**Guarded frame for an eight-rotor camera drone**

**Who and why**
- Our customers build filming drones and fit their own motors, electronics and cameras.
- They need a bare 5-inch frame with eight rotors in four coaxial pairs, guarded for flying close to people.
- Volume: 120 a year.

**Use and loads**
- Filming camera up to 1.5 kg, battery 0.65 kg, flying mass 3.2 kg.
- Up to 15 N of thrust per rotor; the structure must bear all eight at once.
- Anything broad that the drone brushes side-on must not reach the blades.
- The guard's lower outer edge takes a 100 N upward knock.
- No bending after a flat landing from 0.1 m.
- Used outdoors, on damp grass and dust.

**Limits**
- 360 x 320 mm in plan, 145 mm high when empty.
- Bare mass 550 g.

**Must fit**
- 127 mm propellers; motors with 16 or 19 mm M3 bases.
- Flight boards with 30.5, 25.5 and 20 mm hole squares.
- Filming camera: six M3 threads, 50 mm apart across and 60.5 mm along.
- Pilot camera 19 or 20 mm wide, on M2 side screws, with adjustable tilt.
- Antenna bulkheads, 6.5 mm.
- Battery lead with an XT90 connector: 50 A in a four-minute hover, 90 A peak, 60 N push or pull.
- Filming camera lead with an XT30 connector: 25 N pull.

**Handling**
- The battery changes without tools.
- Motors and boards go in with hand tools, without stripping the whole frame.

**Maker**
- A small sheet-machining and prototype shop. It cuts no fibre laminates and prints no rubber-like plastics.

# The design

**Four bays and a deck**

I start with the propellers. A 127 mm disc needs a bay a little larger, so I take 131 mm inside a 6 mm rim. Fore and aft, two bays can share a 9 mm web, which puts their axes 140 mm apart. Across the frame I need a deck between the bays for boards, camera and battery, so those axes go 179 mm apart. That leaves 48 mm between the bays at the narrowest. A square layout, with 179 mm both ways, would fly more evenly. But it would add 39 mm to a length of 286 mm, and 325 mm breaks the 320 mm limit. The stretched layout is 326 x 286 mm over its bosses.

The guard could be a full duct wall. At 1 mm thick, four walls over both tiers come to π x 131 x 70 x 1 x 4 = 115,000 mm³: about 116 g of nylon that carries little load. Posts between flat rims weigh 40 x 1.65 = 66 g, and they are the structure as well. I choose posts. A broad surface that touches the rims stays 71.5 - 63.5 = 8 mm from the blade tips. The nearest posts stand on a 68.5 mm radius, and their 6 mm ends clear the blades by 2 mm. Fingers can still get between posts, which won't do close to people: a nylon grille, too fine for a fingertip to reach the blades, must close the outer sides of both tiers, and its mesh, mass and drag have to be worked out. Hands can still reach the blades from above and below, as the bays are open for the air. The instructions tell pilots to let nobody reach over or under the running drone, but a warning is no guard: the thrust and mass that a grille over the bays would cost have to be worked out, and the buyer asked if they are too much. The model below has neither the side grille nor the stronger battery plug that my check calls for, and it can't be released without them.

Each coaxial pair needs two motor seats, so there are three plates: motors hang under the top and the middle plate, and the bottom plate closes the cage with open rings. Each propeller runs about midway in a 35 mm tier. A 45 mm post would ease the wiring but would take the height from 129 to 149 mm, over the limit.

**Two tiers, one key**

If upper and lower posts shared an axis, they would need a common stud through the middle plate, and undoing one tier would loosen the other. I stagger them by 7.5 to 8.5 mm, so that each post has its own M3 screw. At the closest pair, a 5.7 mm button head clears the next post by 7.5 - 2.85 - 3 = 1.65 mm. There are twenty posts in each tier. They are bought aluminium standoffs, tapped at both ends. A 100 N side knock at mid-length, with the ends taken as hinged, gives 100 x 35 / 4 = 875 N mm. On the 4.8 mm waist that is 81 MPa, far below the yield of about 500 MPa.

The outer screws are countersunk, which keeps the deck flat under camera and battery and the belly clear. In 3 mm sheet a countersink 1.8 mm deep leaves 1.2 mm of straight hole; in 2 mm sheet it would leave 0.2 mm. So the outer plates are 3 mm thick, and the middle one comes from the same sheet.

**Aluminium against the mass target**

Carbon laminate would suit these plates, but the shop can't cut it. Aluminium 7075-T6 sheet is strong for its weight, and the shop can mill it. I estimate up to 310 MPa in a 0.1 m landing at 3.2 kg; 6061-T6 yields at about 275 MPa and would bend.

The three outlines hold about 270 cm³, which is 760 g if solid. I therefore pocket each underside 2.2 mm deep, leaving a 0.8 mm skin, 1.2 mm walls and 1.8 mm ribs. Metal stays full where load enters: at hubs, screw lands, the rims that take landings, and the outer plates' side rails. Camera and battery press on the deck with 2.15 x 120 / 3.2 = 81 N at full thrust, and harder in a landing. So under each side of the deck a solid beam runs from the front camera nut to the deck post, 22 mm wide, and from there past the rear nut, 10 mm wide.

At 360 plates a year, a press tool makes no sense. Laser cutting would still leave the pockets and countersinks to be milled. One router does it all, except for reaming the press nuts' holes. It asks for rounded inside corners, 1.6 mm or more in the pockets, and a finer cutter for the 1.6 mm tie slots. Black anodising protects the plates outdoors.

Each hub is 29 mm across, on two 9 mm spokes and a 16 mm arm, along which the motor leads run. Four slots take both motor bases.

**Cameras, plugs and battery**

The three fittings are too few for moulds, so they are printed in PA12. This nylon doesn't stretch like a soft plastic, so each fitting needs a positive hold.

The pilot camera sits between two cheeks on nose posts. Each has a slit sleeve that springs over its post, and a peg in each plate stops it turning. The pads are 19.5 mm apart, and the pegs' play lets each move 0.3 mm, enough for both camera widths. M2 screws hold the tilt by friction.

The battery plug faces aft in a block on two tail posts. The block is shut in between the plates, and two legs pegged into the bottom plate stop it tipping. The filming camera's socket clicks into a holder tied to the left web, so that no hole weakens the web there. Both connectors come out to be soldered. The plates conduct, so the joints are sleeved.

For the battery, a clamp tray would add mass and fit one pack size. Two 20 mm hook-and-loop straps through deck slots fit many and need no tool. Cables pass through kidney openings in the top plate and a 9 mm wide slot in the two plates below, which takes two 10 AWG leads.

**Building it and getting back in**

The upper posts go onto the middle plate first, then the lower ones, while every head is open to a straight key. The cheeks slide down over their posts. The top plate already carries its six press nuts, socket holder and straps when it goes on. The inlet block slides up from below, then the bottom plate closes the cage with sixteen screws and four rubber feet. The battery plug goes in last, from aft. Post screws are tightened to 0.7 N m with threadlocker.

To fit motors and boards, the builder takes off one or both outer plates. Holes in the bottom plate pass a 2 mm key to the upper posts' screws. A straight key reaches the lower posts' upper screws only with the top plate off.

**Check against the brief**

- Size: met, 326 x 286 x 129 mm with the straps closed, against 360 x 320 x 145 mm.
- Mass: missed. I estimate 461 g of plates, 66 g of posts, 53 g of screws, nuts and inserts and 46 g of fittings: 626 g against 550 g. Carbon plates would weigh about 270 x 1.55 = 418 g, so aluminium accounts for 43 g of the excess, and carbon alone wouldn't meet the target. My question to the buyer: may the frame be 76 g too heavy, plus whatever the grilles and the stronger battery plug add, if the filming camera is lighter by as much?
- Broad surfaces kept off the blades: met, by 8 mm.
- Guarded for flying close to people: missed. Fingers are not kept out at the sides until the grille is worked out and fitted, and even then hands can reach the blades from above and below. That stays open until the bays get a grille too or the buyer accepts them open.
- 100 N knock: met. The longest outer span is the side rail, 87 mm between posts: 100 x 87 / 4 = 2,175 N mm on 9 mm³ is 242 MPa, even with hinged ends, and the plate yields at about 500 MPa.
- Thrust: to be tested. I expect about 0.2 mm of movement at a hub under 15 N.
- Landing from 0.1 m: to be tested, at an estimated 310 MPa. From 0.2 m the edge of a camera nut's hole may already yield, and from 0.3 m the frame is likely to bend.
- Battery connector: the 90 A peak is met with the flight controller's current limit at 90 A, which the instructions tell the pilot to set; it has to count the filming camera's current too, up to 15 A. The 50 A hover is missed, as the plug is rated at 45 A continuous; its temperature over four minutes is to be tested. A cool plug would still be over its rating, so frame and battery lead need one rated for at least 50 A continuous and 90 A peak; that changes the inlet block, and the buyer, who named the XT90, has to agree.
- Plug forces, 60 N and 25 N: to be tested. The block's legs see about 7 MPa.
- Propellers, motors, boards, cameras and antennas: met, with 131 mm bays, slots for 16 and 19 mm motor bases, hole squares of 30.5, 25.5 and 20 mm, six M3 threads 50 mm apart across and 60.5 mm along, cheeks for 19 and 20 mm, and 6.5 mm antenna holes, though the blades clear the nearest posts by only 2 mm. The front strap covers the two small rear board squares until it is drawn out.
- Tool-free battery change and access with hand tools: met. The straps open by hand, and a 2 mm key frees either outer plate while the other two stay joined; for the bottom one, the four feet are unscrewed by hand as well.
- Damp and dust: to be tested, with anodised, stainless and nylon parts.

One more weak spot: a hub with its motor should resonate near 260 Hz, within the rotors' speed range. The flight controller's filters can keep it out of the steering, so the instructions give the pilot this frequency to set them by, but they don't stop the hub shaking. Before release, long runs at that speed must show whether spokes, arm and screws last; if they don't, the hub needs stiffer spokes.

design.py (build123d, millimetres) builds the pieces and their assembly, and ends with product, the parts list, where each made piece names the folder of its shop programs. Its other words: bodies: what moves as one, the first standing still; joins: how the copies of a body hold; joints: a tree, each at 0 in the pose drawn; holds_by: the pair that keeps a setting, or hand, or load; flexible: thin and springy; order: each copy with the way it comes from, and how far; show: about six seconds of the product at work; flexes: a piece that bends as the hinge; part_of: the larger machine; in_place: wound, tied or threaded where it sits; carries: the load of its use; yearly: how many are made in a year; spec: the ratings, loads, sizes and flows of such a product; tools: tool points with their payload.

FILE: design.py
"""Guarded 5-inch X8 cinelifter frame: three routed plates on two tiers of posts. +x is the craft's left, -y its nose.

The frame comes bare. It fixes the eight rotor axes (a motor hangs under each hub of the top and the middle plate) and the
pilot camera's tilt axis (across the cheeks); motors, propellers, boards, cameras and battery are the pilot's own.
"""
from functools import cache
from math import atan2, cos, degrees, radians, sin, sqrt, tan

from build123d import *


# Stack
PLATE = 3
POST_LENGTH = 35
FOOT_D, FOOT_TIP_D, FOOT_HEIGHT, FOOT_EDGE = 10, 9, 8, 1
BOTTOM_Z = FOOT_HEIGHT
MIDDLE_Z = BOTTOM_Z + PLATE + POST_LENGTH
TOP_Z = MIDDLE_Z + PLATE + POST_LENGTH
DECK_Z = TOP_Z + PLATE

# Bays, each about the axis of a coaxial pair of 127 mm propellers, which clear the posts by 2 mm or more
HUB = (89.5, 70)
BAY_R, RIM = 65.5, 6
RING_R = BAY_R + RIM
POST_R = BAY_R + RIM / 2
RAIL_X = HUB[0] + POST_R
WEB_HALF = HUB[1] - BAY_R
HUB_R, SPOKE, ARM, ARM_ANGLE = 14.5, 9, 16, 225
BOSS_R = 5
NOSE_Y, NOSE_R = -105, 26
TAIL_Y, TAIL_R = 95, 36
TOP_TAIL_Y, TOP_TAIL_R = 134, 25
HUB_BLEND, RIM_BLEND, BOSS_BLEND, TIP_R = 9, 4, 4, 1.7
WEB_ROOT_R, DECK_ROOT_R, FORK_R = 9, 12, 5


def polar(r, angle, centre=HUB):
    return (centre[0] + r * cos(radians(angle)), centre[1] + r * sin(radians(angle)))


def both(points):
    """Points of the left side, with their twins on the right."""
    return [(s * x, y) for x, y in points for s in (1, -1)]


def four(points):
    """Points of the rear left bay, with their twins in the other three."""
    return both([(x, s * y) for x, y in points for s in (1, -1)])


def square(pitch, y):
    return both([(pitch / 2, y - pitch / 2), (pitch / 2, y + pitch / 2)])


# Posts: the two tiers are staggered, so that each post has a screw of its own through the middle plate
UPPER_RIM = [polar(POST_R, 105), polar(POST_R, 45.5), (RAIL_X, 52)]
LOWER_RIM = [polar(POST_R, 98), polar(POST_R, 39), (RAIL_X, 43.5)]
CHEEK_POST, TAIL_POST, DECK_POST, FORK_POST = (15, -100), (15, 91), (37.5, 0), (109.5, 0)
NOSE_POST, BLOCK_POST = (23, CHEEK_POST[1]), (22.5, 92)
UPPER_POSTS = both([CHEEK_POST, TAIL_POST, DECK_POST, FORK_POST]) + four(UPPER_RIM)
FEET = four(LOWER_RIM[:1])
LOWER_POSTS = both([BLOCK_POST, NOSE_POST, (30, 0), (101.5, 0)]) + four(LOWER_RIM[1:]) + FEET
POST_END_D, POST_END, POST_WAIST_D, POST_CHAMFER = 6, 4.5, 4.8, 0.3  # a catalogue standoff, measured over its knurls
POST_SHOULDER = (POST_END_D - POST_WAIST_D) / 2
POST_THREAD, POST_DRILLED = 7, 9  # depths

# Holes
M3, M3_PITCH, M3_CORE, M3_CLEAR, M3_SINK = 3, 0.5, 2.5, 3.2, 6.8
M2_CLEAR, M2_SINK, DRILL_POINT = 2.2, 4.4, 118
MOTOR_PITCHES, MOTOR_RELIEF = (16, 19), 6  # standard 16 x 16 and 19 x 19 motor bases, M3, measured across opposite holes
STACK_PITCH, VIDEO_PITCH, MINI_PITCH = 30.5, 25.5, 20  # standard flight board squares
TOP_STACKS_Y, TOP_VIDEO_Y = (-60, -10, 60), (-70, 70)  # the two small rear squares are free once the front strap is drawn out
MIDDLE_STACKS_Y, MIDDLE_VIDEO_Y = TOP_STACKS_Y[1:2], TOP_VIDEO_Y[:1]  # under the top deck's holes, which pass the key
MOUNT_X, MOUNT_YS = 25, (-81, -20.5, 40)  # filming camera mount, M3
PRESS_NUTS = both([(MOUNT_X, y) for y in MOUNT_YS])
NUT_HOLE_D, NUT_SHANK_D, NUT_SHANK = 4.8, 4.9, 1.8  # a knurled shank in a reamed hole
NUT_D, NUT_HEIGHT = 7, 2
ANTENNA, ANTENNA_D, ANTENNA_BOSS_R = (122, 0), 6.5, 7.5  # SMA bulkhead
LEAD_HOLE, LEAD_HOLE_D = (33, 118), 6

# Top deck
STRUT_BOSS, STRUT_BOSS_R, STRUT, STRUT_OFFSET = (45, 62.5), 7.5, 7.5, 2.5
STRUT_FRONT_R, STRUT_REAR_R, STRUT_ROOT_R = 25, 12, 6
KIDNEY_R, KIDNEY_END_R = 19, 4
STRAPS_Y, STRAP_SLOT_X, STRAP_SLOT = (60, 108), 18.5, (3, 22)
TIE_SLOT = (1.6, 7)
TOP_TIE_SLOTS = both([(21, y) for y in (-66, -92)])

# Middle and bottom decks
WIRE_SLOT, WIRE_SLOT_Y, SIGNAL_SLOT = 28, 41, 4
POWER_SLOT = 9  # passes two 10 AWG leads or an XT60 plug to the upper speed controller
MIDDLE_TIE_SLOTS = four([(20, y) for y in (49, 70)])
FRONT_TRUSS, REAR_TRUSS = (-73, 18), (69, 14.5)  # y of the crossing, and how far the end triangles reach from it
TRUSS_APEX, TRUSS_SIDE, TRUSS_R = 4, 15, 1.6

SKIN, WALL, RIB, POCKET_R = 0.8, 1.2, 1.8, 1.6
POCKET = PLATE - SKIN
LAND, LEAST_POCKET = 2.2, 7  # left round each hole; no shorter pocket is cut
SPINE_X = VIDEO_PITCH / 2  # two ribs run fore and aft under the board holes
WAIST_RIBS = [(-MINI_PITCH, 52), (0, DECK_POST[0]), (MINI_PITCH, 52)]  # across the deck: y, and how far to each side
TOP_RIBS = [(MOUNT_YS[0], MOUNT_X), (MOUNT_YS[2], MOUNT_X), (TOP_VIDEO_Y[0], MOUNT_X), (-44, SPINE_X), (TAIL_POST[1], SPINE_X)]
LANDING_ARC, GUARD_ARC = (92, 68), (-20, 115)  # start and sweep of solid rim: from each foot to the deck, and on the bottom plate round to the rail
SPOKE_END_R, RAIL_END_R, NOSE_PAD_R, TAIL_PAD_R, FORK_PAD_R, STRUT_PAD_R = 13, 10, 15, 10, 8, 10  # solid where members meet
BEAM, REAR_BEAM, BEAM_KNEE = 22, 10, (23, -35)  # solid under the top deck, from the camera's nuts to each deck post, for hard landings
TOP_BEAMS = [((BEAM_KNEE[0], MOUNT_YS[0]), BEAM_KNEE, BEAM), (BEAM_KNEE, DECK_POST, BEAM), (DECK_POST, (STRAP_SLOT_X, STRAPS_Y[0]), REAR_BEAM)]

# Printed fittings: PLAY over what they clear, SNUG over what locates them
PLAY, SNUG, LEAD_IN = 0.5, 0.3, 0.4
PEG_D, PEG = 2.8, 1.8  # pegs in M3_CLEAR holes of the plates

# Camera cheeks, for a 19 or 20 mm pilot camera on two M2 side screws
CAMERA_WIDTHS, CHEEK, CHEEK_SLEEVE, SLEEVE_FACET = (19, 20), 5.5, 9, 2.4
CHEEK_ROOT, CHEEK_NECK, CHEEK_APEX, CHEEK_TIP_R, CHEEK_NECK_R, CHEEK_EDGE = 6, 15.2, 24, 9, 3, 0.8
CAMERA_PIVOT, PIVOT_D, PIVOT_HEAD_D, PIVOT_HEAD = 11, 2.4, 4.4, 2.5  # ahead of the post
PAD_D, PAD_GAP = 7, sum(CAMERA_WIDTHS) / 2  # the pegs' play lets each pad come 0.3 in or out, onto the camera's side
SLEEVE_BORE, SLEEVE_SLIT, SLIT_ANGLE = 5.9, 0.8, 40  # springs over the post's knurls by hand
LUG_WIDTH, LUG_HEIGHT, LUG_REACH = 4.5, 3, 7  # aft of the post
CHEEK_PEGS = both([(CHEEK_POST[0], CHEEK_POST[1] + LUG_REACH)])

# Battery inlet, Amass XT90E-M
XT90_Z = 35.5
XT90_FLANGE, XT90_FLANGE_R, XT90_SCREW_PITCH = (42, 15.5, 3), 2.5, 32.5
XT90_BODY, XT90_MOUTH, XT90_KEY = (22.5, 12.5, 16), (20, 10, 15), 3  # depths
XT90_PITCH, XT90_PIN_D, XT90_PIN, XT90_SLIT, XT90_SLIT_DEPTH = 11, 4.5, 14, 0.6, 10
XT90_CUP_D, XT90_CUP, XT90_CUP_DEPTH, XT90_COLLAR = 6, 5, 4, 1.4  # solder cups for 10 AWG
BLOCK_WIDTH, BLOCK_DEPTH, BLOCK_FACET, BLOCK_Z = 54, 12, 4, 25.5
LEG, LEG_REACH = 4.5, 6.25  # stiff nylon can't cling to the posts, so the block stands on a leg ahead of each
BLOCK_PEGS = both([(BLOCK_POST[0], BLOCK_POST[1] - LEG_REACH)])
INSERT_D, INSERT, INSERT_HOLE, SCREW_HOLE = 4, 4, 4.5, 6  # heat-set, and the depths of their stepped holes
KEY_WAY_D, HEAD_WELL = 3.4, 6.8  # for the screws of the upper tail posts, which can back right out
BLOCK_FACE_Y = BLOCK_POST[1] + BLOCK_DEPTH / 2

# Filming camera's power outlet, Amass XT30U-F, tied to the left web
HOLDER_X, SADDLE_LENGTH, SADDLE_HEIGHT, SADDLE_R = 62.5, 21, 3.5, 2.5
HOLDER_WALL, HOLDER_DROP, HOLDER_FLOOR, HOLDER_R = 1.5, 6.5, 2.5, 2
XT30_BODY, XT30_NOSE, XT30_PITCH, XT30_KEY = (10.2, 5.2, 8), (8.8, 3.8, 6), 5, 1  # body's length
XT30_WAIST_R, XT30_EDGE = 0.9, 0.5
XT30_GRIP, XT30_GRIP_Z = (5, 0.5, 3.5), 1  # the finger recess in each broad side
XT30_SOCKET_D, XT30_PIN_D, XT30_CUP = 2.8, 2, 3  # solder cups
XT30_Y = -WEB_HALF - HOLDER_WALL - XT30_BODY[1] / 2
XT30_Z = HOLDER_FLOOR - HOLDER_DROP
JOINT_D = 4.2  # passes a solder joint in its heat-shrink sleeve
TONGUE_WIDTH, TONGUE, TONGUE_ROOF, TONGUE_SLIT = 4.5, 0.8, 1.5, 0.6
BARB, BARB_LAND, BARB_RAMP = 0.6, 0.4, 1.6
TIE_WIDTH, TIE, TIE_X, TIE_HEAD = 2.5, 1, 8, (4, 3.6, 3)

# Battery straps, drawn from the deck's face
STRAP_WIDTH, STRAP = 20, 2.4
ARCH, ARCH_R, ARCH_FROM, ARCH_TO, ARCH_SHOULDER_R = (3, 17), 21.5, -30, 130, 16
TAIL_TIP_ANGLE, TAIL_TIP_R, STRAP_OPEN = 20, 9, 90
BUCKLE_WIRE, BUCKLE_SPAN, BUCKLE_LENGTH, BUCKLE_R, BUCKLE_Z = 2, 7.5, 25, 2.5, 4
BUCKLE_EYE_X = -20
BUCKLE_BAR_X = BUCKLE_EYE_X - BUCKLE_SPAN
WRAP_R = (BUCKLE_WIRE + STRAP) / 2

# Screws
SCREW_LENGTH, FOOT_STUD = 8, 8  # lengths
SINK_HEAD_D, KEY_AF, KEY_DEPTH = 6.72, 2, 1.1
BUTTON_D, BUTTON_HEIGHT, BUTTON_RIM, BUTTON_FLAT_D = 5.7, 1.65, 0.25, 2.5

TOUCH = 0.1  # margin in picking corners and edges
UP = (Align.CENTER, Align.CENTER, Align.MIN)
DOWN = (Align.CENTER, Align.CENTER, Align.MAX)


def blend(radius, *places):
    """Rounds the corner of the open sketch that is nearest to each place."""
    for place in places:
        fillet(vertices().sort_by_distance(Vector(place))[0], radius)


def corners(near, within):
    """The sharp corners of the open sketch that lie within a distance of any of the points."""
    found = []
    for corner in vertices():
        if any((Vector(corner) - Vector(p)).length < within for p in near):
            ways = [e.tangent_at(t) for e in edges() for t in (0, 1) if (e.position_at(t) - Vector(corner)).length < 1e-4]
            if ways[0].cross(ways[1]).length > 0.02:
                found.append(corner)
    return found


def bosses(tiers, mode=Mode.ADD):
    """A round boss at each rim post; a staggered pair shares a long one."""
    for posts in zip(*tiers):
        if len(posts) == 1:
            with Locations(*posts):
                Circle(BOSS_R, mode=mode)
        else:
            SlotCenterPoint((Vector(posts[0]) + Vector(posts[1])) / 2, posts[0], 2 * BOSS_R, mode=mode)


def quarter_outline(end_y, end_r, tiers):
    """A quarter of a plate before its windows are cut."""
    with BuildSketch() as quarter:
        with Locations(HUB):
            Circle(RING_R)
        Rectangle(HUB[0] + RING_R, HUB[1], align=Align.MIN)
        Rectangle(HUB[0], end_y, align=Align.MIN)
        Rectangle(4 * RING_R, 4 * RING_R, align=Align.MIN, mode=Mode.INTERSECT)
        blend(end_r, (HUB[0] - sqrt(RING_R**2 - (end_y - HUB[1]) ** 2), end_y))
        bosses(tiers)
        fillet(corners(sum(tiers, []), BOSS_R + TOUCH), BOSS_BLEND)
    return quarter.sketch


def fork_window(antenna):
    """The opening between two rings and the side rail."""
    with BuildSketch() as window:
        with Locations((HUB[0], 0)):
            Rectangle(BAY_R, 2 * HUB[1], align=(Align.MIN, Align.CENTER))
        with Locations(HUB, (HUB[0], -HUB[1])):
            Circle(RING_R, mode=Mode.SUBTRACT)
        if antenna:
            with Locations(ANTENNA):
                Circle(ANTENNA_BOSS_R, mode=Mode.SUBTRACT)
            add(faces().sort_by(SortBy.AREA)[-1], mode=Mode.REPLACE)
            fillet(corners([ANTENNA], ANTENNA_BOSS_R + TOUCH), BOSS_BLEND)
        else:
            blend(FORK_R, (HUB[0], 0))
        fillet(corners([(RAIL_X, HUB[1]), (RAIL_X, -HUB[1])], HUB[1] / 2), TIP_R)
    return window.sketch


def strut_frame():
    """Origin on the strut's boss, x along the arm toward the hub."""
    return Location(STRUT_BOSS, ARM_ANGLE - 180)


def motor_bay(tiers, strut_r=None):
    """The three windows round a motor hub. On the top plate a strut closes the inner one early."""
    spokes = UPPER_RIM[::2]
    with BuildSketch() as bay:
        with Locations(HUB):
            Circle(BAY_R)
            Rectangle(BAY_R, BAY_R, align=Align.MAX)
            Circle(HUB_R, mode=Mode.SUBTRACT)
        with Locations(*[Location(HUB, degrees(atan2(y - HUB[1], x - HUB[0]))) for x, y in spokes]):
            Rectangle(RING_R, SPOKE, align=(Align.MIN, Align.CENTER), mode=Mode.SUBTRACT)
        with Locations(Location(HUB, ARM_ANGLE)):
            Rectangle(2 * RING_R, ARM, align=(Align.MIN, Align.CENTER), mode=Mode.SUBTRACT)
        blend(WEB_ROOT_R, (HUB[0] - BAY_R + ARM, 0))
        if strut_r:
            with Locations(strut_frame() * Pos(STRUT_OFFSET, -ARM - ARM / 2)):
                Rectangle(BAY_R, BAY_R, align=(Align.MAX, Align.MIN), mode=Mode.SUBTRACT)
            blend(STRUT_ROOT_R, polar(ARM, ARM_ANGLE + 90, STRUT_BOSS))
            blend(strut_r, polar(2 * ARM, ARM_ANGLE - 90, STRUT_BOSS))
            with Locations(STRUT_BOSS):
                Circle(STRUT_BOSS_R, mode=Mode.SUBTRACT)
            fillet(corners([STRUT_BOSS], STRUT_BOSS_R + TOUCH), BOSS_BLEND)
        else:
            blend(DECK_ROOT_R, (0, ARM))
        fillet(corners([HUB], HUB_R + TOUCH), HUB_BLEND)
        fillet(corners(spokes, SPOKE), RIM_BLEND)
        bosses([tier[1:2] for tier in tiers], Mode.SUBTRACT)
        fillet(corners([tier[1] for tier in tiers], BOSS_R + TOUCH), BOSS_BLEND)
    return bay.sketch


def guard_bay(tiers):
    """The open ring of the bottom plate."""
    with BuildSketch() as bay:
        with Locations(HUB):
            Circle(BAY_R)
        bosses([tier[:2] for tier in tiers], Mode.SUBTRACT)
        fillet(corners(sum(tiers, []), BOSS_R + TOUCH), BOSS_BLEND)
    return bay.sketch


def kidney():
    """The cable opening between deck and strut."""
    with BuildSketch() as opening:
        with Locations(STRUT_BOSS):
            Circle(KIDNEY_R)
        with Locations(strut_frame() * Pos(STRUT_OFFSET - STRUT, 0)):
            Rectangle(BAY_R, BAY_R, align=(Align.MIN, Align.CENTER), mode=Mode.SUBTRACT)
        with Locations(STRUT_BOSS):
            Circle(STRUT_BOSS_R, mode=Mode.SUBTRACT)
        fillet(corners([STRUT_BOSS], STRUT_BOSS_R + TOUCH), BOSS_BLEND)
        fillet(corners([STRUT_BOSS], KIDNEY_R + TOUCH), KIDNEY_END_R)
    return opening.sketch


def whole_plate(tail, nose, rear_windows, front_windows, fork):
    """Joins the quarters of a plate and mirrors them about the craft's centre line."""
    with BuildSketch() as plate:
        add(nose)
        add(front_windows, mode=Mode.SUBTRACT)
        mirror(about=Plane.XZ, mode=Mode.REPLACE)
        add(tail)
        add(rear_windows, mode=Mode.SUBTRACT)
        add(fork, mode=Mode.SUBTRACT)
        mirror(about=Plane.YZ)
    return plate.sketch


def motor_mounts():
    """Shaft relief and four slots at each hub."""
    near, far = (pitch / 2 for pitch in MOTOR_PITCHES)
    with BuildSketch() as mounts:
        with Locations(*four([HUB])):
            Circle(MOTOR_RELIEF / 2)
            with PolarLocations((near + far) / 2, 4):
                SlotCenterToCenter(far - near, M3_CLEAR)
    return mounts.sketch


def slots(places, width, length):
    """Round-ended slots that run fore and aft."""
    with BuildSketch() as cut:
        with Locations(*places):
            SlotOverall(length, width, rotation=90)
    return cut.sketch


def truss_windows(y, reach, ends=(1, -1), sides=True):
    """The triangles that leave an X of webs about (0, y)."""
    with BuildSketch() as windows:
        with Locations((0, y)):
            for s in ends:
                half = reach - TRUSS_APEX
                Polygon((0, s * TRUSS_APEX), (s * half, s * reach), (-s * half, s * reach), align=None)
            for s in (1, -1) * sides:
                half = TRUSS_SIDE - TRUSS_APEX
                Polygon((s * TRUSS_APEX, 0), (s * TRUSS_SIDE, -s * half), (s * TRUSS_SIDE, s * half), align=None)
        fillet(vertices(), TRUSS_R)
    return windows.sketch


def drill(places, d, sink=None, face=PLATE):
    """Through holes in the open plate, countersunk at 90 degrees from the given face if sink is set."""
    with Locations(*[Location((x, y, face), (0 if face else 180, 0, 0)) for x, y in places]):
        if sink:
            CounterSinkHole(d / 2, sink / 2, PLATE, counter_sink_angle=90)
        else:
            Hole(d / 2, PLATE)


def board_holes(stacks_y, video_y):
    """The M3 and the M2 holes of a deck's board patterns."""
    m3 = [p for y in stacks_y for p in square(STACK_PITCH, y)]
    m2 = [p for y in stacks_y for p in square(MINI_PITCH, y)] + [p for y in video_y for p in square(VIDEO_PITCH, y)]
    return m3, m2


def solid_rim(start, sweep):
    """The same arc of all four rims, with room for a pocket's corner beside it."""
    with BuildSketch() as rim:
        with BuildLine(mode=Mode.PRIVATE) as middle:
            CenterArc(HUB, POST_R, start, sweep)
        SlotArc(middle.edge(), RIM + 2 * POCKET_R)
        mirror(about=Plane.XZ)
        mirror(about=Plane.YZ)
    return rim.sketch


def grown(outline, by):
    """The face inside a closed outline of straights and arcs, moved out all round; its corners come out round."""
    run, path = outline.order_edges(), []
    points = [edge @ t for edge in run for t in (0, 0.5)]
    side = by if sum(a.cross(b).Z for a, b in zip(points, points[1:] + points[:1])) > 0 else -by

    def beside(point, heading):
        return point + heading.normalized().cross(Vector(0, 0, side))

    for edge, following in zip(run, run[1:] + run[:1]):
        start, middle, end, onward = (beside(e @ t, e % t) for e, t in ((edge, 0), (edge, 0.5), (edge, 1), (following, 0)))
        corner = (end - onward).length > TOUCH / 10
        end = end if corner else onward
        path.append(Edge.make_line(start, end) if edge.geom_type == GeomType.LINE else Edge.make_three_point_arc(start, middle, end))
        if corner:
            path.append(Edge.make_three_point_arc(end, beside(edge @ 1, edge % 1 + following % 0), onward))
    return Face(Wire(path))


def pockets(underside, ribs=(), pads=(), beams=(), arcs=(), rails=False):
    """All of a plate's underside but its walls, ribs, beams, lands and pads, and the parts of its rim that take landings and knocks.
    What stays is drawn POCKET_R too large, and the pockets are grown by as much, which rounds their corners."""
    pads = [*pads, (four([HUB]), HUB_R), (four(UPPER_RIM[:1]), SPOKE_END_R), (four(UPPER_RIM[2:]), RAIL_END_R),
            (both([NOSE_POST]), NOSE_PAD_R), (both([BLOCK_POST]), TAIL_PAD_R), (both([FORK_POST]), FORK_PAD_R)]
    holes = [wire.edge() for wire in underside.inner_wires() if len(wire.edges()) == 1]
    lands = [(p, r) for places, r in pads for p in places] + [(hole.arc_center, hole.radius + LAND) for hole in holes]
    walls = [grown(wire, WALL + POCKET_R) for wire in underside.inner_wires() if len(wire.edges()) > 1]
    rims, rib = [solid_rim(*arc) for arc in (LANDING_ARC, *arcs)], RIB + 2 * POCKET_R
    with BuildSketch() as field:
        add(grown(underside.outer_wire(), -WALL - POCKET_R))
        add(walls + rims, mode=Mode.SUBTRACT)
        add([Pos(place) * Circle(r + POCKET_R, mode=Mode.PRIVATE) for place, r in lands], mode=Mode.SUBTRACT)
        with Locations(*both([(SPINE_X, 0)])):
            Rectangle(rib, 4 * RING_R, mode=Mode.SUBTRACT)
        for y, reach in (*WAIST_RIBS, *ribs):
            SlotCenterPoint((0, y), (reach, y), rib, mode=Mode.SUBTRACT)
        for start, end, width in beams:
            for a, b in zip(both([start]), both([end])):
                SlotCenterPoint((Vector(a) + Vector(b)) / 2, b, width + 2 * POCKET_R, mode=Mode.SUBTRACT)
        if rails:
            with Locations(*both([(RAIL_X, 0)])):
                Rectangle(RIM + 2 * POCKET_R, 2 * UPPER_RIM[2][1], mode=Mode.SUBTRACT)
    return [grown(face.outer_wire(), POCKET_R) for face in field.faces() if face.bounding_box().diagonal + 2 * POCKET_R > LEAST_POCKET]


@cache
def make_top_plate():
    tiers = [UPPER_RIM]
    opening = kidney()
    outline = whole_plate(quarter_outline(TOP_TAIL_Y, TOP_TAIL_R, tiers), quarter_outline(-NOSE_Y, NOSE_R, tiers),
                          motor_bay(tiers, STRUT_REAR_R) + opening, motor_bay(tiers, STRUT_FRONT_R) + opening, fork_window(antenna=True))
    cuts = [motor_mounts(), slots(both([(STRAP_SLOT_X, y) for y in STRAPS_Y]), *STRAP_SLOT), slots(TOP_TIE_SLOTS, *TIE_SLOT)]
    m3, m2 = board_holes(TOP_STACKS_Y, TOP_VIDEO_Y)
    pads = [(four([STRUT_BOSS]), STRUT_PAD_R), (both([(HOLDER_X, 0)]), SADDLE_LENGTH / 2)]  # the outlet's ties bear on a solid web
    with BuildPart() as plate:
        extrude(outline, PLATE, dir=(0, 0, 1))
        for cut in cuts:
            extrude(cut, PLATE, mode=Mode.SUBTRACT)
        drill(UPPER_POSTS + m3, M3_CLEAR, M3_SINK)
        drill(m2, M2_CLEAR, M2_SINK)
        drill(PRESS_NUTS, NUT_HOLE_D)
        drill(four([STRUT_BOSS]), M3_CLEAR)
        drill(both([ANTENNA]), ANTENNA_D)
        drill(both([LEAD_HOLE]), LEAD_HOLE_D)
        extrude(pockets(faces().sort_by(Axis.Z)[0], TOP_RIBS, pads, TOP_BEAMS, rails=True), POCKET, dir=(0, 0, 1), mode=Mode.SUBTRACT)
        with Locations(*CHEEK_PEGS):
            Cylinder(M3_CLEAR / 2, POCKET, align=UP, mode=Mode.SUBTRACT)
    return plate.part


def lower_outline(bay):
    tiers = [UPPER_RIM, LOWER_RIM]
    windows = bay(tiers)
    return whole_plate(quarter_outline(TAIL_Y, TAIL_R, tiers), quarter_outline(-NOSE_Y, NOSE_R, tiers), windows, windows, fork_window(antenna=False))


def wire_slots():
    with BuildSketch() as cut:
        with Locations((0, -WIRE_SLOT_Y)):
            SlotOverall(WIRE_SLOT, SIGNAL_SLOT)
        with Locations((0, WIRE_SLOT_Y)):
            SlotOverall(WIRE_SLOT, POWER_SLOT)
    return cut.sketch


@cache
def make_middle_plate():
    outline = lower_outline(motor_bay)
    cuts = [motor_mounts(), wire_slots(), slots(MIDDLE_TIE_SLOTS, *TIE_SLOT), truss_windows(*REAR_TRUSS, ends=(1,), sides=False)]
    m3, m2 = board_holes(MIDDLE_STACKS_Y, MIDDLE_VIDEO_Y)
    with BuildPart() as plate:
        extrude(outline, PLATE, dir=(0, 0, 1))
        for cut in cuts:
            extrude(cut, PLATE, mode=Mode.SUBTRACT)
        drill(UPPER_POSTS + LOWER_POSTS + CHEEK_PEGS + m3, M3_CLEAR)
        drill(m2, M2_CLEAR)
        extrude(pockets(faces().sort_by(Axis.Z)[0]), POCKET, dir=(0, 0, 1), mode=Mode.SUBTRACT)
    return plate.part


@cache
def make_bottom_plate():
    outline = lower_outline(guard_bay)
    cuts = [truss_windows(*FRONT_TRUSS), truss_windows(*REAR_TRUSS), wire_slots()]  # inner triangles and slots
    with BuildPart() as plate:
        extrude(outline, PLATE, dir=(0, 0, 1))
        for cut in cuts:
            extrude(cut, PLATE, dir=(0, 0, 1), mode=Mode.SUBTRACT)
        drill([p for p in LOWER_POSTS if p not in FEET], M3_CLEAR, M3_SINK, face=0)  # countersinks
        drill(FEET + BLOCK_PEGS, M3_CLEAR)
        drill(UPPER_POSTS, M3_CLEAR)  # a key reaches the upper posts' screws through these
        extrude(pockets(faces().sort_by(Axis.Z)[0], arcs=[GUARD_ARC], rails=True), POCKET, dir=(0, 0, 1), mode=Mode.SUBTRACT)
    return plate.part


def make_post():
    """A waisted standoff, tapped M3 at both ends; their fine knurl is left plain"""
    end, waist = POST_END_D / 2, POST_WAIST_D / 2
    with BuildPart() as post:
        with BuildSketch(Plane.XZ):
            Polygon((0, 0), (end, 0), (end, POST_END), (waist, POST_END + POST_SHOULDER), (waist, POST_LENGTH / 2), (0, POST_LENGTH / 2), align=None)
            chamfer(vertices().group_by(Axis.Y)[0].sort_by(Axis.X)[-1], POST_CHAMFER)
            Polygon((0, 0), (M3 / 2, 0), (M3 / 2, POST_THREAD), (M3_CORE / 2, POST_THREAD), (M3_CORE / 2, POST_DRILLED),
                    (0, POST_DRILLED + M3_CORE / 2 / tan(radians(DRILL_POINT / 2))), align=None, mode=Mode.SUBTRACT)
        revolve(axis=Axis.Z)
        mirror(about=Plane.XY.offset(POST_LENGTH / 2))
    return post.part


def bore_mouths(d):
    """The open part's round edges of that diameter."""
    return edges().filter_by(GeomType.CIRCLE).filter_by(lambda edge: abs(2 * edge.radius - d) < 0.01)


# Cheeks, block and holder are sintered nylon, as the shop prints no polyurethane: slits, pegs and a catch do what its stretch would
def make_cheek():
    """A slit sleeve on a nose post, clocked by a peg in each plate.
    Origin on the post's axis at half height, so that one piece, turned over, serves both sides."""
    half, inner = (POST_LENGTH - SNUG) / 2, (max(CAMERA_WIDTHS) + PLAY) / 2 - CHEEK_POST[0]
    with BuildPart() as cheek:
        with BuildSketch(Plane.XY.offset(half)):
            SlotCenterPoint((0, LUG_REACH / 2), (0, LUG_REACH), LUG_WIDTH)
        extrude(amount=-LUG_HEIGHT)
        with Locations((0, LUG_REACH, half)):
            Cylinder(PEG_D / 2, PEG, align=UP)
        chamfer(edges().sort_by(Axis.Z)[-1], LEAD_IN)
        mirror(about=Plane.XY)
        with BuildSketch(Plane.YZ.offset(inner)):
            Polygon((0, -half), (0, half), (-CHEEK_ROOT, half), (-CHEEK_ROOT, CHEEK_NECK), (-CHEEK_APEX, 0), (-CHEEK_ROOT, -CHEEK_NECK), (-CHEEK_ROOT, -half), align=None)
            blend(CHEEK_TIP_R, (-CHEEK_APEX, 0))
            blend(CHEEK_NECK_R, (-CHEEK_ROOT, CHEEK_NECK), (-CHEEK_ROOT, -CHEEK_NECK))
        extrude(amount=CHEEK)
        rim = faces().filter_by(Axis.X).sort_by_distance((inner + CHEEK, -CAMERA_PIVOT, 0))[0].edges()
        chamfer([e for e in rim if e.center().Y < -CHEEK_ROOT + TOUCH], CHEEK_EDGE)
        with BuildSketch():
            with Locations((inner, 0)):
                Rectangle(CHEEK_SLEEVE / 2 - inner, CHEEK_SLEEVE, align=(Align.MIN, Align.CENTER))
            chamfer(vertices(), SLEEVE_FACET)
        extrude(amount=half, both=True)
        Hole(SLEEVE_BORE / 2)
        chamfer(bore_mouths(SLEEVE_BORE), LEAD_IN)
        with Locations(Rot(Z=SLIT_ANGLE)):
            Box(CHEEK_SLEEVE, SLEEVE_SLIT, POST_LENGTH, align=(Align.MIN, Align.CENTER, Align.CENTER), mode=Mode.SUBTRACT)
        with Locations(Plane.YZ.offset(PAD_GAP / 2 - CHEEK_POST[0])), Locations((-CAMERA_PIVOT, 0)):
            Cylinder(PAD_D / 2, CHEEK / 2, align=UP)
        with Locations(Plane.YZ.offset(inner + CHEEK)), Locations((-CAMERA_PIVOT, 0)):
            CounterBoreHole(PIVOT_D / 2, PIVOT_HEAD_D / 2, PIVOT_HEAD, 2 * CHEEK)
    return cheek.part


def keyed(width, height, key):
    """The section of an XT plug: the minus side has its corners cut off."""
    with BuildSketch() as section:
        Rectangle(width, height)
        chamfer(vertices().group_by(Axis.X)[0], key)
    return section.sketch


def make_inlet_block():
    """Slides over the two lower tail posts, and is shut in between the plates with its legs pegged into the bottom one.
    Origin midway between those posts, on the inlet's axis."""
    width, height = (size + PLAY for size in XT90_BODY[:2])
    top, under, sole = MIDDLE_Z - SNUG - XT90_Z, BLOCK_Z - XT90_Z, BOTTOM_Z + PLATE - XT90_Z
    screw, bore = (TAIL_POST[0], TAIL_POST[1] - BLOCK_POST[1]), POST_END_D + SNUG
    with BuildPart() as block:
        with Locations((BLOCK_POST[0], -LEG_REACH, sole)):
            Cylinder(PEG_D / 2, PEG, align=DOWN)
            chamfer(edges().sort_by(Axis.Z)[0], LEAD_IN)
            Box(LEG, LEG, top - sole, align=UP)
        with BuildSketch(Plane.XY.offset(under)):
            Rectangle(BLOCK_WIDTH / 2, BLOCK_DEPTH, align=(Align.MIN, Align.CENTER))
            chamfer(vertices().group_by(Axis.X)[-1], BLOCK_FACET)
        extrude(amount=top - under)
        with Locations((BLOCK_POST[0], 0, top)):
            Hole(bore / 2)
        chamfer(bore_mouths(bore).sort_by(Axis.Z)[-1], LEAD_IN)
        with BuildSketch(Plane.XY.offset(top)):
            SlotCenterPoint((width / 2, screw[1]), screw, BUTTON_D + PLAY)
        extrude(amount=-HEAD_WELL, mode=Mode.SUBTRACT)
        with Locations((*screw, top)):
            Hole(KEY_WAY_D / 2)
        with Locations(Location((XT90_SCREW_PITCH / 2, BLOCK_DEPTH / 2, 0), (-90, 0, 0))):
            CounterBoreHole(M3_CLEAR / 2, INSERT_D / 2, INSERT_HOLE, SCREW_HOLE)
        mirror(about=Plane.YZ)
        with Locations((0, 0, -height / 2)):
            Box(width, BLOCK_DEPTH, POST_LENGTH, align=UP, mode=Mode.SUBTRACT)
    return block.part


def make_inlet_shell():
    """XT90E-M, facing +z from the back of its flange."""
    body, mouth = keyed(*XT90_BODY[:2], XT90_KEY), keyed(*XT90_MOUTH[:2], XT90_KEY)
    with BuildPart() as shell:
        with BuildSketch():
            RectangleRounded(*XT90_FLANGE[:2], XT90_FLANGE_R)
        extrude(amount=XT90_FLANGE[2])
        extrude(body, -XT90_BODY[2])
        extrude(Pos(Z=XT90_FLANGE[2]) * mouth, -XT90_MOUTH[2], mode=Mode.SUBTRACT)
        with Locations((0, 0, XT90_FLANGE[2])):
            with GridLocations(XT90_SCREW_PITCH, 0, 2, 1):
                CounterSinkHole(M3_CLEAR / 2, M3_SINK / 2, XT90_FLANGE[2], counter_sink_angle=90)
            with GridLocations(XT90_PITCH, 0, 2, 1):
                Hole(XT90_PIN_D / 2)
        with Locations((0, 0, XT90_COLLAR - XT90_BODY[2])), GridLocations(XT90_PITCH, 0, 2, 1):
            Cylinder(XT90_CUP_D / 2, XT90_COLLAR, align=UP, mode=Mode.SUBTRACT)
    return shell.part


def make_inlet_pin():
    """A slit contact with its solder cup; origin at the back of the shell."""
    tip = XT90_BODY[2] + XT90_FLANGE[2] - XT90_MOUTH[2] + XT90_PIN
    with BuildPart() as pin:
        Cylinder(XT90_PIN_D / 2, tip, align=UP)
        fillet(edges().sort_by(Axis.Z)[-1], XT90_SLIT)
        Cylinder(XT90_CUP_D / 2, XT90_CUP, align=DOWN)
        with Locations((0, 0, XT90_COLLAR)):
            Cylinder(XT90_CUP_D / 2, XT90_COLLAR, align=UP)
        with Locations((0, 0, -XT90_CUP)):
            Cylinder(XT90_PIN_D / 2, XT90_CUP_DEPTH, align=UP, mode=Mode.SUBTRACT)
        with Locations((0, 0, tip)):
            Cylinder(XT90_PIN_D / 4, XT90_SLIT_DEPTH, align=DOWN, mode=Mode.SUBTRACT)
            with PolarLocations(0, 2, angular_range=180):
                Box(XT90_PIN_D, XT90_SLIT, XT90_SLIT_DEPTH, align=DOWN, mode=Mode.SUBTRACT)
    return pin.part


def saddle_section(drop=0, inset=0):
    """Across the web: the saddle's round back, or the floor of a tie's groove that lies drop below it and inset from its sides."""
    with BuildSketch(Plane.YZ) as section:
        Rectangle(2 * (WEB_HALF - inset), SADDLE_HEIGHT - drop, align=(Align.CENTER, Align.MIN))
        fillet(vertices().group_by(Axis.Y)[-1], SADDLE_R - drop)
    return section.sketch


def make_outlet_holder():
    """A saddle on the web with a pocket ahead of it; origin on the web's top face. The socket is soldered and sleeved outside,
    and clicks in leads first: the floor takes the plug's push, and a barb in its grip the pull. Drawing the tongue's tip aft frees it."""
    width, depth = (size + 2 * HOLDER_WALL for size in XT30_BODY[:2])
    back, grooves = saddle_section(), saddle_section() - saddle_section(TIE, SNUG)
    pocket = keyed(XT30_BODY[0] + SNUG, XT30_BODY[1] + SNUG, XT30_KEY)
    wall, root, catch = XT30_Y + (XT30_BODY[1] + SNUG) / 2, SADDLE_HEIGHT - TONGUE_ROOF, XT30_Z + XT30_GRIP_Z + SNUG / 2
    with BuildPart() as holder:
        extrude(back, SADDLE_LENGTH / 2, both=True)
        for s in (1, -1):
            extrude(Pos(X=s * TIE_X) * grooves, (TIE_WIDTH + SNUG) / 2, both=True, mode=Mode.SUBTRACT)
        with BuildSketch(Plane.XY.offset(-HOLDER_DROP)):
            with Locations((0, XT30_Y)):
                Rectangle(width, depth)
            fillet(vertices().group_by(Axis.Y)[0], HOLDER_R)
        extrude(amount=HOLDER_DROP + SADDLE_HEIGHT)
        Box(width, WEB_HALF, SADDLE_HEIGHT, align=(Align.CENTER, Align.MAX, Align.MIN))
        extrude(Pos(0, XT30_Y, XT30_Z) * pocket, XT30_BODY[2], mode=Mode.SUBTRACT)
        chamfer(faces().filter_by(Plane.XY).group_by(Axis.Z)[-1].sort_by(SortBy.AREA)[-1].inner_wires()[0].edges(), LEAD_IN)
        with BuildSketch(Plane.XY.offset(XT30_Z)):
            with Locations((0, XT30_Y)):
                SlotCenterToCenter(XT30_PITCH, JOINT_D)
                Rectangle(XT30_PITCH + JOINT_D, depth, align=(Align.CENTER, Align.MIN))
        extrude(amount=-HOLDER_FLOOR, mode=Mode.SUBTRACT)
        with Locations((0, wall, root)):
            Box(TONGUE_WIDTH + 2 * TONGUE_SLIT, -WEB_HALF - wall, root - XT30_Z, align=(Align.CENTER, Align.MIN, Align.MAX), mode=Mode.SUBTRACT)
        with BuildSketch(Plane.YZ):
            tip = XT30_Z - HOLDER_FLOOR / 2
            Polygon((wall, tip), (wall + TONGUE, tip), (wall + TONGUE, root), (wall, root), (wall, catch + BARB_LAND + BARB_RAMP),
                    (wall - BARB, catch + BARB_LAND), (wall - BARB, catch), (wall, catch), align=None)
        extrude(amount=TONGUE_WIDTH / 2, both=True)
    return holder.part


def make_outlet_shell():
    """XT30U-F, facing +z from the back of its body."""
    body, nose = keyed(*XT30_BODY[:2], XT30_KEY), keyed(*XT30_NOSE[:2], XT30_KEY)
    top = XT30_BODY[2] + XT30_NOSE[2]
    with BuildPart() as shell:
        extrude(nose, top)
        with GridLocations(0, XT30_NOSE[1], 1, 2):
            Cylinder(XT30_WAIST_R, top, align=UP, mode=Mode.SUBTRACT)
        fillet(edges().filter_by(Axis.Z), XT30_EDGE)
        extrude(body, XT30_BODY[2])
        with Locations((0, 0, top)), GridLocations(XT30_PITCH, 0, 2, 1):
            Hole(XT30_SOCKET_D / 2)
        with Locations((0, 0, XT30_GRIP_Z)), GridLocations(0, XT30_BODY[1] - XT30_GRIP[1], 1, 2):
            Box(*XT30_GRIP, align=UP, mode=Mode.SUBTRACT)
    return shell.part


def make_outlet_socket():
    top = XT30_BODY[2] + XT30_NOSE[2]
    with BuildPart() as socket:
        with Locations((0, 0, top)):
            Cylinder(XT30_SOCKET_D / 2, top + XT30_CUP, align=DOWN)
            Hole(XT30_PIN_D / 2, XT30_NOSE[2])
        with Locations((0, 0, -XT30_CUP)):
            Cylinder(XT30_PIN_D / 2, XT30_CUP, align=UP, mode=Mode.SUBTRACT)
    return socket.part


def tie_loop(out):
    """The section of web and saddle in a groove, moved out all round."""
    height = SADDLE_HEIGHT - TIE + PLATE
    with BuildSketch(Plane.YZ) as loop:
        with Locations((0, height / 2 - PLATE)):
            Rectangle(2 * (WEB_HALF + out), height + 2 * out)
        fillet(vertices().group_by(Axis.Y)[-1], SADDLE_R - TIE + out)
        if out:
            fillet(vertices().group_by(Axis.Y)[0], out)
    return loop.sketch


def make_cable_tie():
    """Drawn shut round web and saddle; origin on the web's top face."""
    band = tie_loop(TIE) - tie_loop(0)
    with BuildPart() as tie:
        extrude(band, TIE_WIDTH / 2, both=True)
        with Locations((0, WEB_HALF, -PLATE)):
            Box(*TIE_HEAD, align=(Align.CENTER, Align.CENTER, Align.MAX))
    return tie.part


def arch_line(r, start, drop_x):
    """A strap layer from an angle on the arch, over the top and down to the buckle at drop_x."""
    shoulder_r, turn = ARCH_SHOULDER_R + r - ARCH_R, 180 - ARCH_TO
    with BuildLine() as line:
        crown = CenterArc(ARCH, r, start, ARCH_TO - start)
        run = ((crown @ 1).X - drop_x - shoulder_r * (1 - cos(radians(turn)))) / sin(radians(turn))
        slope = PolarLine(crown @ 1, run, direction=crown % 1)
        shoulder = JernArc(slope @ 1, slope % 1, shoulder_r, turn)
        Line(shoulder @ 1, (drop_x, BUCKLE_Z))
    return line.line


def make_strap():
    """From the eye on the buckle down through one slot, under the deck, up through the other and round the buckle's outer bar."""
    arch = arch_line(ARCH_R, ARCH_FROM, BUCKLE_BAR_X + WRAP_R)
    start, under = polar(ARCH_R, ARCH_FROM, ARCH), -PLATE - STRAP / 2
    knee = (STRAP_SLOT_X, start[1] - (start[0] - STRAP_SLOT_X) / tan(radians(-ARCH_FROM)))
    with BuildPart() as strap:
        with BuildSketch(Plane.XZ):
            with BuildLine():
                FilletPolyline((-STRAP_SLOT_X, BUCKLE_Z), (-STRAP_SLOT_X, under), (STRAP_SLOT_X, under), knee, start, radius=STRAP_SLOT[0] / 2)
                add(arch)
                CenterArc((BUCKLE_BAR_X, BUCKLE_Z), WRAP_R, 0, -180)
            trace(line_width=STRAP)
            with Locations((BUCKLE_EYE_X, BUCKLE_Z)):
                Circle(WRAP_R + STRAP / 2)
                Circle(BUCKLE_WIRE / 2, mode=Mode.SUBTRACT)
        extrude(amount=STRAP_WIDTH / 2, both=True)
    return strap.part


def make_strap_tail():
    """The hook end, laid back on the strap."""
    arch = arch_line(ARCH_R + STRAP, TAIL_TIP_ANGLE, BUCKLE_BAR_X - WRAP_R)
    with BuildPart() as tail:
        with BuildSketch(Plane.XZ):
            trace(arch.edges(), line_width=STRAP)
        extrude(amount=STRAP_WIDTH / 2, both=True)
        fillet(edges().filter_by(GeomType.LINE).filter_by(lambda e: abs(e.length - STRAP) < 0.01).group_by(Axis.X)[-1], TAIL_TIP_R)
    return tail.part


def make_buckle():
    with BuildPart() as buckle:
        with BuildLine() as ring:
            FilletPolyline(*[(x * BUCKLE_SPAN / 2, y * BUCKLE_LENGTH / 2) for x, y in ((1, -1), (1, 1), (-1, 1), (-1, -1))], radius=BUCKLE_R, close=True)
        with BuildSketch(Plane(ring.wire() @ 0, z_dir=ring.wire() % 0)):
            Circle(BUCKLE_WIRE / 2)
        sweep(path=ring.wire())
    return buckle.part


def make_foot():
    """Rubber buffer with a moulded-in stud; origin on its top face."""
    with BuildPart() as foot:
        Cone(FOOT_TIP_D / 2, FOOT_D / 2, FOOT_HEIGHT, align=DOWN)
        fillet(edges().sort_by(Axis.Z)[0], FOOT_EDGE)
        Cylinder(M3 / 2, FOOT_STUD, align=UP)
    return foot.part


def key_socket(top):
    with BuildSketch(Plane.XY.offset(top)) as socket:
        RegularPolygon(KEY_AF / 2, 6, major_radius=False)
    return socket.sketch


def make_countersunk_screw():
    socket = key_socket(0)
    with BuildPart() as screw:
        Cone(M3 / 2, SINK_HEAD_D / 2, (SINK_HEAD_D - M3) / 2, align=DOWN)
        Cylinder(M3 / 2, SCREW_LENGTH, align=DOWN)
        extrude(socket, -KEY_DEPTH, mode=Mode.SUBTRACT)
    return screw.part


def make_button_screw():
    socket = key_socket(BUTTON_HEIGHT)
    with BuildPart() as screw:
        with BuildSketch(Plane.XZ):
            with BuildLine():
                rim, crown = (BUTTON_D / 2, BUTTON_RIM), (BUTTON_FLAT_D / 2, BUTTON_HEIGHT)
                Polyline(crown, (0, BUTTON_HEIGHT), (0, -SCREW_LENGTH), (M3 / 2, -SCREW_LENGTH), (M3 / 2, 0), (BUTTON_D / 2, 0), rim)
                RadiusArc(crown, rim, BUTTON_D / 2)
            make_face()
        revolve(axis=Axis.Z)
        extrude(socket, -KEY_DEPTH, mode=Mode.SUBTRACT)
    return screw.part


def make_insert():
    with BuildPart() as insert:
        Cylinder(INSERT_D / 2, INSERT, align=DOWN)
        Hole(M3 / 2)
    return insert.part


def make_press_nut():
    with BuildPart() as nut:
        Cylinder(NUT_D / 2, NUT_HEIGHT, align=UP)
        Cylinder(NUT_SHANK_D / 2, NUT_SHANK, align=DOWN)
        Hole(M3 / 2)
    return nut.part

if __name__ == "__main__":
    post, cheek, foot, press_nut = make_post(), make_cheek(), make_foot(), make_press_nut()
    sunk, button, insert = make_countersunk_screw(), make_button_screw(), make_insert()
    strap, strap_tail, buckle, tie = make_strap(), make_strap_tail(), make_buckle(), make_cable_tie()
    pin, socket = make_inlet_pin(), make_outlet_socket()
    over, seat = Rot(X=180), (M3_SINK - SINK_HEAD_D) / 2
    inlet = Pos(0, BLOCK_FACE_Y, XT90_Z) * Rot(X=-90)
    outlet = Pos(HOLDER_X, XT30_Y, DECK_Z + XT30_Z)
    cheek_z = MIDDLE_Z + PLATE + POST_LENGTH / 2
    assembly = Compound(children=[
        Pos(Z=MIDDLE_Z) * make_middle_plate(),  # Middle plate-1
        Pos(Z=TOP_Z) * make_top_plate(),  # Top plate-1
        Pos(Z=BOTTOM_Z) * make_bottom_plate(),  # Bottom plate-1
        *[Pos(x, y, MIDDLE_Z + PLATE) * post for x, y in UPPER_POSTS],  # Post
        *[Pos(x, y, BOTTOM_Z + PLATE) * post for x, y in LOWER_POSTS],  # Post
        *[Pos(x, y, MIDDLE_Z) * over * button for x, y in UPPER_POSTS],  # Button screw
        *[Pos(x, y, MIDDLE_Z + PLATE) * button for x, y in LOWER_POSTS],  # Button screw
        *[Pos(x, y, DECK_Z - seat) * sunk for x, y in UPPER_POSTS],  # Countersunk screw
        *[Pos(x, y, BOTTOM_Z + seat) * over * sunk for x, y in LOWER_POSTS if (x, y) not in FEET],  # Countersunk screw
        *[Pos(x, y, BOTTOM_Z) * foot for x, y in FEET],  # Foot
        *[Pos(x, y, TOP_Z) * over * press_nut for x, y in PRESS_NUTS],  # Press nut
        *[Pos(x, y, cheek_z) * Rot(Y=0 if x > 0 else 180) * cheek for x, y in both([CHEEK_POST])],  # Camera cheek
        Pos(0, BLOCK_POST[1], XT90_Z) * make_inlet_block(),  # Inlet block-1
        inlet * make_inlet_shell(),  # Inlet shell-1
        *[inlet * Pos(s * XT90_PITCH / 2, 0, -XT90_BODY[2]) * pin for s in (1, -1)],  # Inlet pin
        *[inlet * Pos(s * XT90_SCREW_PITCH / 2, 0, XT90_FLANGE[2] - seat) * sunk for s in (1, -1)],  # Inlet screw
        *[inlet * Pos(X=s * XT90_SCREW_PITCH / 2) * insert for s in (1, -1)],  # Inlet insert
        Pos(HOLDER_X, 0, DECK_Z) * make_outlet_holder(),  # Outlet holder-1
        outlet * make_outlet_shell(),  # Outlet shell-1
        *[outlet * Pos(X=s * XT30_PITCH / 2) * socket for s in (1, -1)],  # Outlet socket
        *[Pos(HOLDER_X + s * TIE_X, 0, DECK_Z) * tie for s in (1, -1)],  # Cable tie
        *[Pos(0, y, DECK_Z) * strap for y in STRAPS_Y],  # Strap
        *[Pos(0, y, DECK_Z) * strap_tail for y in STRAPS_Y],  # Strap tail
        *[Pos(BUCKLE_BAR_X + BUCKLE_SPAN / 2, y, DECK_Z + BUCKLE_Z) * buckle for y in STRAPS_Y],  # Buckle
    ])


def copies(name, first, last):
    return [f"{name}-{k}" for k in range(first, last + 1)]


PAYLOAD_KG, BATTERY_KG, FLYING_KG, THRUST = 1.5, 0.65, 3.2, 15
DECK_LOAD = round((PAYLOAD_KG + BATTERY_KG) * 8 * THRUST / FLYING_KG)  # camera and pack at full thrust
INLET_FORCE, OUTLET_FORCE, KNOCK = 60, 25, 100
RIM_SPAN_ANGLE = 68  # midway between two posts of the bottom ring

# Supply: the six-cell pack, 22.2 V, enters at the XT90 and feeds both speed controllers, and the filming camera at the XT30 (15 A at most).
# A hover at FLYING_KG draws about 50 A for the pack's four minutes. The pilot sets the flight controller's current limit to the XT90's 90 A,
# which gives about 46 N in all: single rotors reach THRUST in a correction, and all eight at once are a load case only.
# Both plugs come with bare solder cups and come out to be wired. The XT30's 18 AWG leads turn aft under the web, away from the propeller.
TIER = len(UPPER_POSTS)
PLATES = {"material": "aluminium 7075-T6", "finish": "#303133 matt anodised"}
PRINTED = {"material": "PA12", "finish": "black plastic"}
STRAP_UNIT = "hook-and-loop battery strap 20 x 250 with steel buckle"
INLET_UNIT, OUTLET_UNIT = "Amass XT90E-M panel plug, 45 A, 90 A peak", "Amass XT30U-F socket, 15 A, 30 A peak"
ABOVE, BELOW, AFT, FORE = [0, 0, 1], [0, 0, -1], [0, 1, 0], [0, -1, 0]

product = {
    "name": "Guarded 5-inch X8 cinelifter frame",
    "yearly": 120,
    "part_of": "cinelifter drone",
    "pieces": {
        "Top plate": {"folder": "top_plate", **PLATES},
        "Middle plate": {"folder": "middle_plate", **PLATES},
        "Bottom plate": {"folder": "bottom_plate", **PLATES},
        "Camera cheek": {"folder": "camera_cheek", **PRINTED},
        "Inlet block": {"folder": "inlet_block", **PRINTED},
        "Outlet holder": {"folder": "outlet_holder", **PRINTED},
        "Post": {"bought": f"knurled aluminium standoff M3 x {POST_LENGTH}, female-female", "material": "aluminium 7075-T6", "finish": "black anodised", "grams": 1.65,
                 "threads": [{"male": False, "d": M3, "pitch": M3_PITCH, "from": [0, 0, end], "to": [0, 0, abs(end - POST_THREAD)]} for end in (0, POST_LENGTH)]},
        # Post screws go in at 0.7 N m, and the feet by hand, all with medium threadlocker, which the joins leave out
        "Button screw": {"bought": f"ISO7380 M3x{SCREW_LENGTH}", "finish": "stainless steel"},
        "Countersunk screw": {"bought": f"ISO10642 M3x{SCREW_LENGTH}", "finish": "stainless steel"},
        "Inlet screw": {"bought": f"ISO10642 M3x{SCREW_LENGTH}", "finish": "stainless steel"},
        "Inlet insert": {"bought": f"INSERT M3x{INSERT}"},
        "Press nut": {"bought": "knurled press nut M3", "material": "stainless steel 304", "finish": "stainless steel", "grams": 0.7,
                      "threads": [{"male": False, "d": M3, "pitch": M3_PITCH, "from": [0, 0, NUT_HEIGHT], "to": [0, 0, -NUT_SHANK]}]},
        # The foot's stud and the disc that clamps the plate are steel
        "Foot": {"bought": "rubber buffer foot 10 x 8 with M3 x 8 stud", "material": "rubber", "finish": "black rubber", "grams": 1.3,
                 "threads": [{"male": True, "d": M3, "pitch": M3_PITCH, "from": [0, 0, 0], "to": [0, 0, FOOT_STUD]}]},
        "Inlet shell": {"bought": INLET_UNIT, "material": "PA6", "finish": "black plastic", "grams": 4},
        "Inlet pin": {"bought": INLET_UNIT, "material": "brass C360", "finish": "gold", "grams": 2.4},
        "Outlet shell": {"bought": OUTLET_UNIT, "material": "PA6", "finish": "black plastic", "grams": 0.5},
        "Outlet socket": {"bought": OUTLET_UNIT, "material": "brass C360", "finish": "gold", "grams": 0.5},
        "Cable tie": {"bought": "cable tie 2.5 x 100", "material": "PA6", "finish": "black plastic", "grams": 0.2, "flexible": True},
        "Strap": {"bought": STRAP_UNIT, "material": "fabric", "finish": "black fabric", "grams": 4},
        "Strap tail": {"bought": STRAP_UNIT, "material": "fabric", "finish": "black fabric", "grams": 2},
        "Buckle": {"bought": STRAP_UNIT, "material": "stainless steel 304", "finish": "stainless steel", "grams": 1.6},
    },
    "bodies": {"frame": [], "front strap tail": ["Strap tail-1"], "rear strap tail": ["Strap tail-2"]},
    "joints": [{"name": f"{end} strap", "type": "hinge", "on": "frame", "moves": f"{end} strap tail", "flexes": f"Strap tail-{k}",
                "at": [BUCKLE_BAR_X - WRAP_R - STRAP / 2, y, DECK_Z + BUCKLE_Z], "axis": FORE, "range": [0, STRAP_OPEN], "holds_by": [f"Strap tail-{k}", f"Strap-{k}"]}
               for k, end, y in zip((1, 2), ("front", "rear"), STRAPS_Y)],
    "show": [{"move": {"front strap": STRAP_OPEN}, "seconds": 1.5}, {"move": {"rear strap": STRAP_OPEN}, "seconds": 1.5},
             {"move": {"front strap": 0}, "seconds": 1.5}, {"move": {"rear strap": 0}, "seconds": 1.5}],
    "carries": [{"on": ["Top plate-1"], "newtons": DECK_LOAD}],
    "tools": [{"on": "Top plate-1", "at": [0, sum(MOUNT_YS[:2]) / 2, DECK_Z], "payload_kg": PAYLOAD_KG}],
    "spec": {
        "grams": 550,
        "size": [2 * (RAIL_X + BOSS_R), 2 * (LOWER_RIM[0][1] + BOSS_R), None],
        "mates": [[plate, f"holes {pitch}"] for plate in ("Top plate-1", "Middle plate-1") for pitch in (STACK_PITCH, VIDEO_PITCH, MINI_PITCH)],
        "loads": [*[{"on": plate, "newtons": THRUST, "way": ABOVE, "at": [*HUB, z]} for plate, z in (("Top plate-1", TOP_Z), ("Middle plate-1", MIDDLE_Z))],
                  *[{"on": "Inlet shell-1", "newtons": INLET_FORCE, "way": way, "at": [0, BLOCK_FACE_Y + XT90_FLANGE[2], XT90_Z]} for way in (FORE, AFT)],
                  {"on": "Outlet shell-1", "newtons": OUTLET_FORCE, "way": ABOVE, "at": [HOLDER_X, XT30_Y, DECK_Z + SADDLE_HEIGHT]},
                  {"on": "Bottom plate-1", "newtons": KNOCK, "way": ABOVE, "at": [*polar(POST_R, RIM_SPAN_ANGLE), BOTTOM_Z]}],
    },
    "joins": [
        *[[nut, "Top plate-1", "press"] for nut in copies("Press nut", 1, len(PRESS_NUTS))],
        *[[f"Camera cheek-{k}", f"Post-{k}", "press"] for k in (1, 2)],
        *[[insert, "Inlet block-1", "press"] for insert in copies("Inlet insert", 1, 2)],
        ["Outlet shell-1", "Outlet holder-1", "snap"],
        *[[tie, held, "tie"] for tie in copies("Cable tie", 1, 2) for held in ("Outlet holder-1", "Top plate-1")],
    ],
    "order": [
        {"put": ["Middle plate-1"]},
        {"put": copies("Post", 1, TIER), "from": ABOVE, "travel": 10},
        {"put": copies("Button screw", 1, TIER), "from": BELOW, "travel": 15},
        {"put": copies("Post", TIER + 1, 2 * TIER), "from": BELOW, "travel": 10},
        {"put": copies("Button screw", TIER + 1, 2 * TIER), "from": ABOVE, "travel": 45},
        {"put": copies("Camera cheek", 1, 2), "from": ABOVE, "travel": 40},
        {"group": "top", "steps": [
            {"put": ["Top plate-1"]},
            {"put": copies("Press nut", 1, len(PRESS_NUTS)), "from": BELOW, "travel": 10},
            {"put": ["Outlet holder-1"], "from": ABOVE, "travel": 15},
            {"put": copies("Cable tie", 1, 2), "in_place": "tied"},
            {"put": ["Outlet shell-1", *copies("Outlet socket", 1, 2)], "from": ABOVE, "travel": 20},
            # Each buckle comes sewn into its strap and is drawn into place by it
            {"put": copies("Buckle", 1, 2), "from": ABOVE, "travel": 20},
            *[{"put": [f"Strap-{k}", f"Strap tail-{k}"], "in_place": "threaded"} for k in (1, 2)]]},
        {"put": ["@top"], "from": ABOVE, "travel": 30},
        {"put": copies("Countersunk screw", 1, TIER), "from": ABOVE, "travel": 15},
        {"group": "inlet", "steps": [{"put": ["Inlet block-1"]}, {"put": copies("Inlet insert", 1, 2), "from": AFT, "travel": 10}]},
        {"put": ["@inlet"], "from": BELOW, "travel": 40},
        {"put": ["Bottom plate-1"], "from": BELOW, "travel": 20},
        {"put": copies("Countersunk screw", TIER + 1, 2 * TIER - len(FEET)), "from": BELOW, "travel": 15},
        {"put": copies("Foot", 1, len(FEET)), "from": BELOW, "travel": 15},
        {"put": ["Inlet shell-1", *copies("Inlet pin", 1, 2)], "from": AFT, "travel": 30},
        {"put": copies("Inlet screw", 1, 2), "from": AFT, "travel": 15},
    ],
}
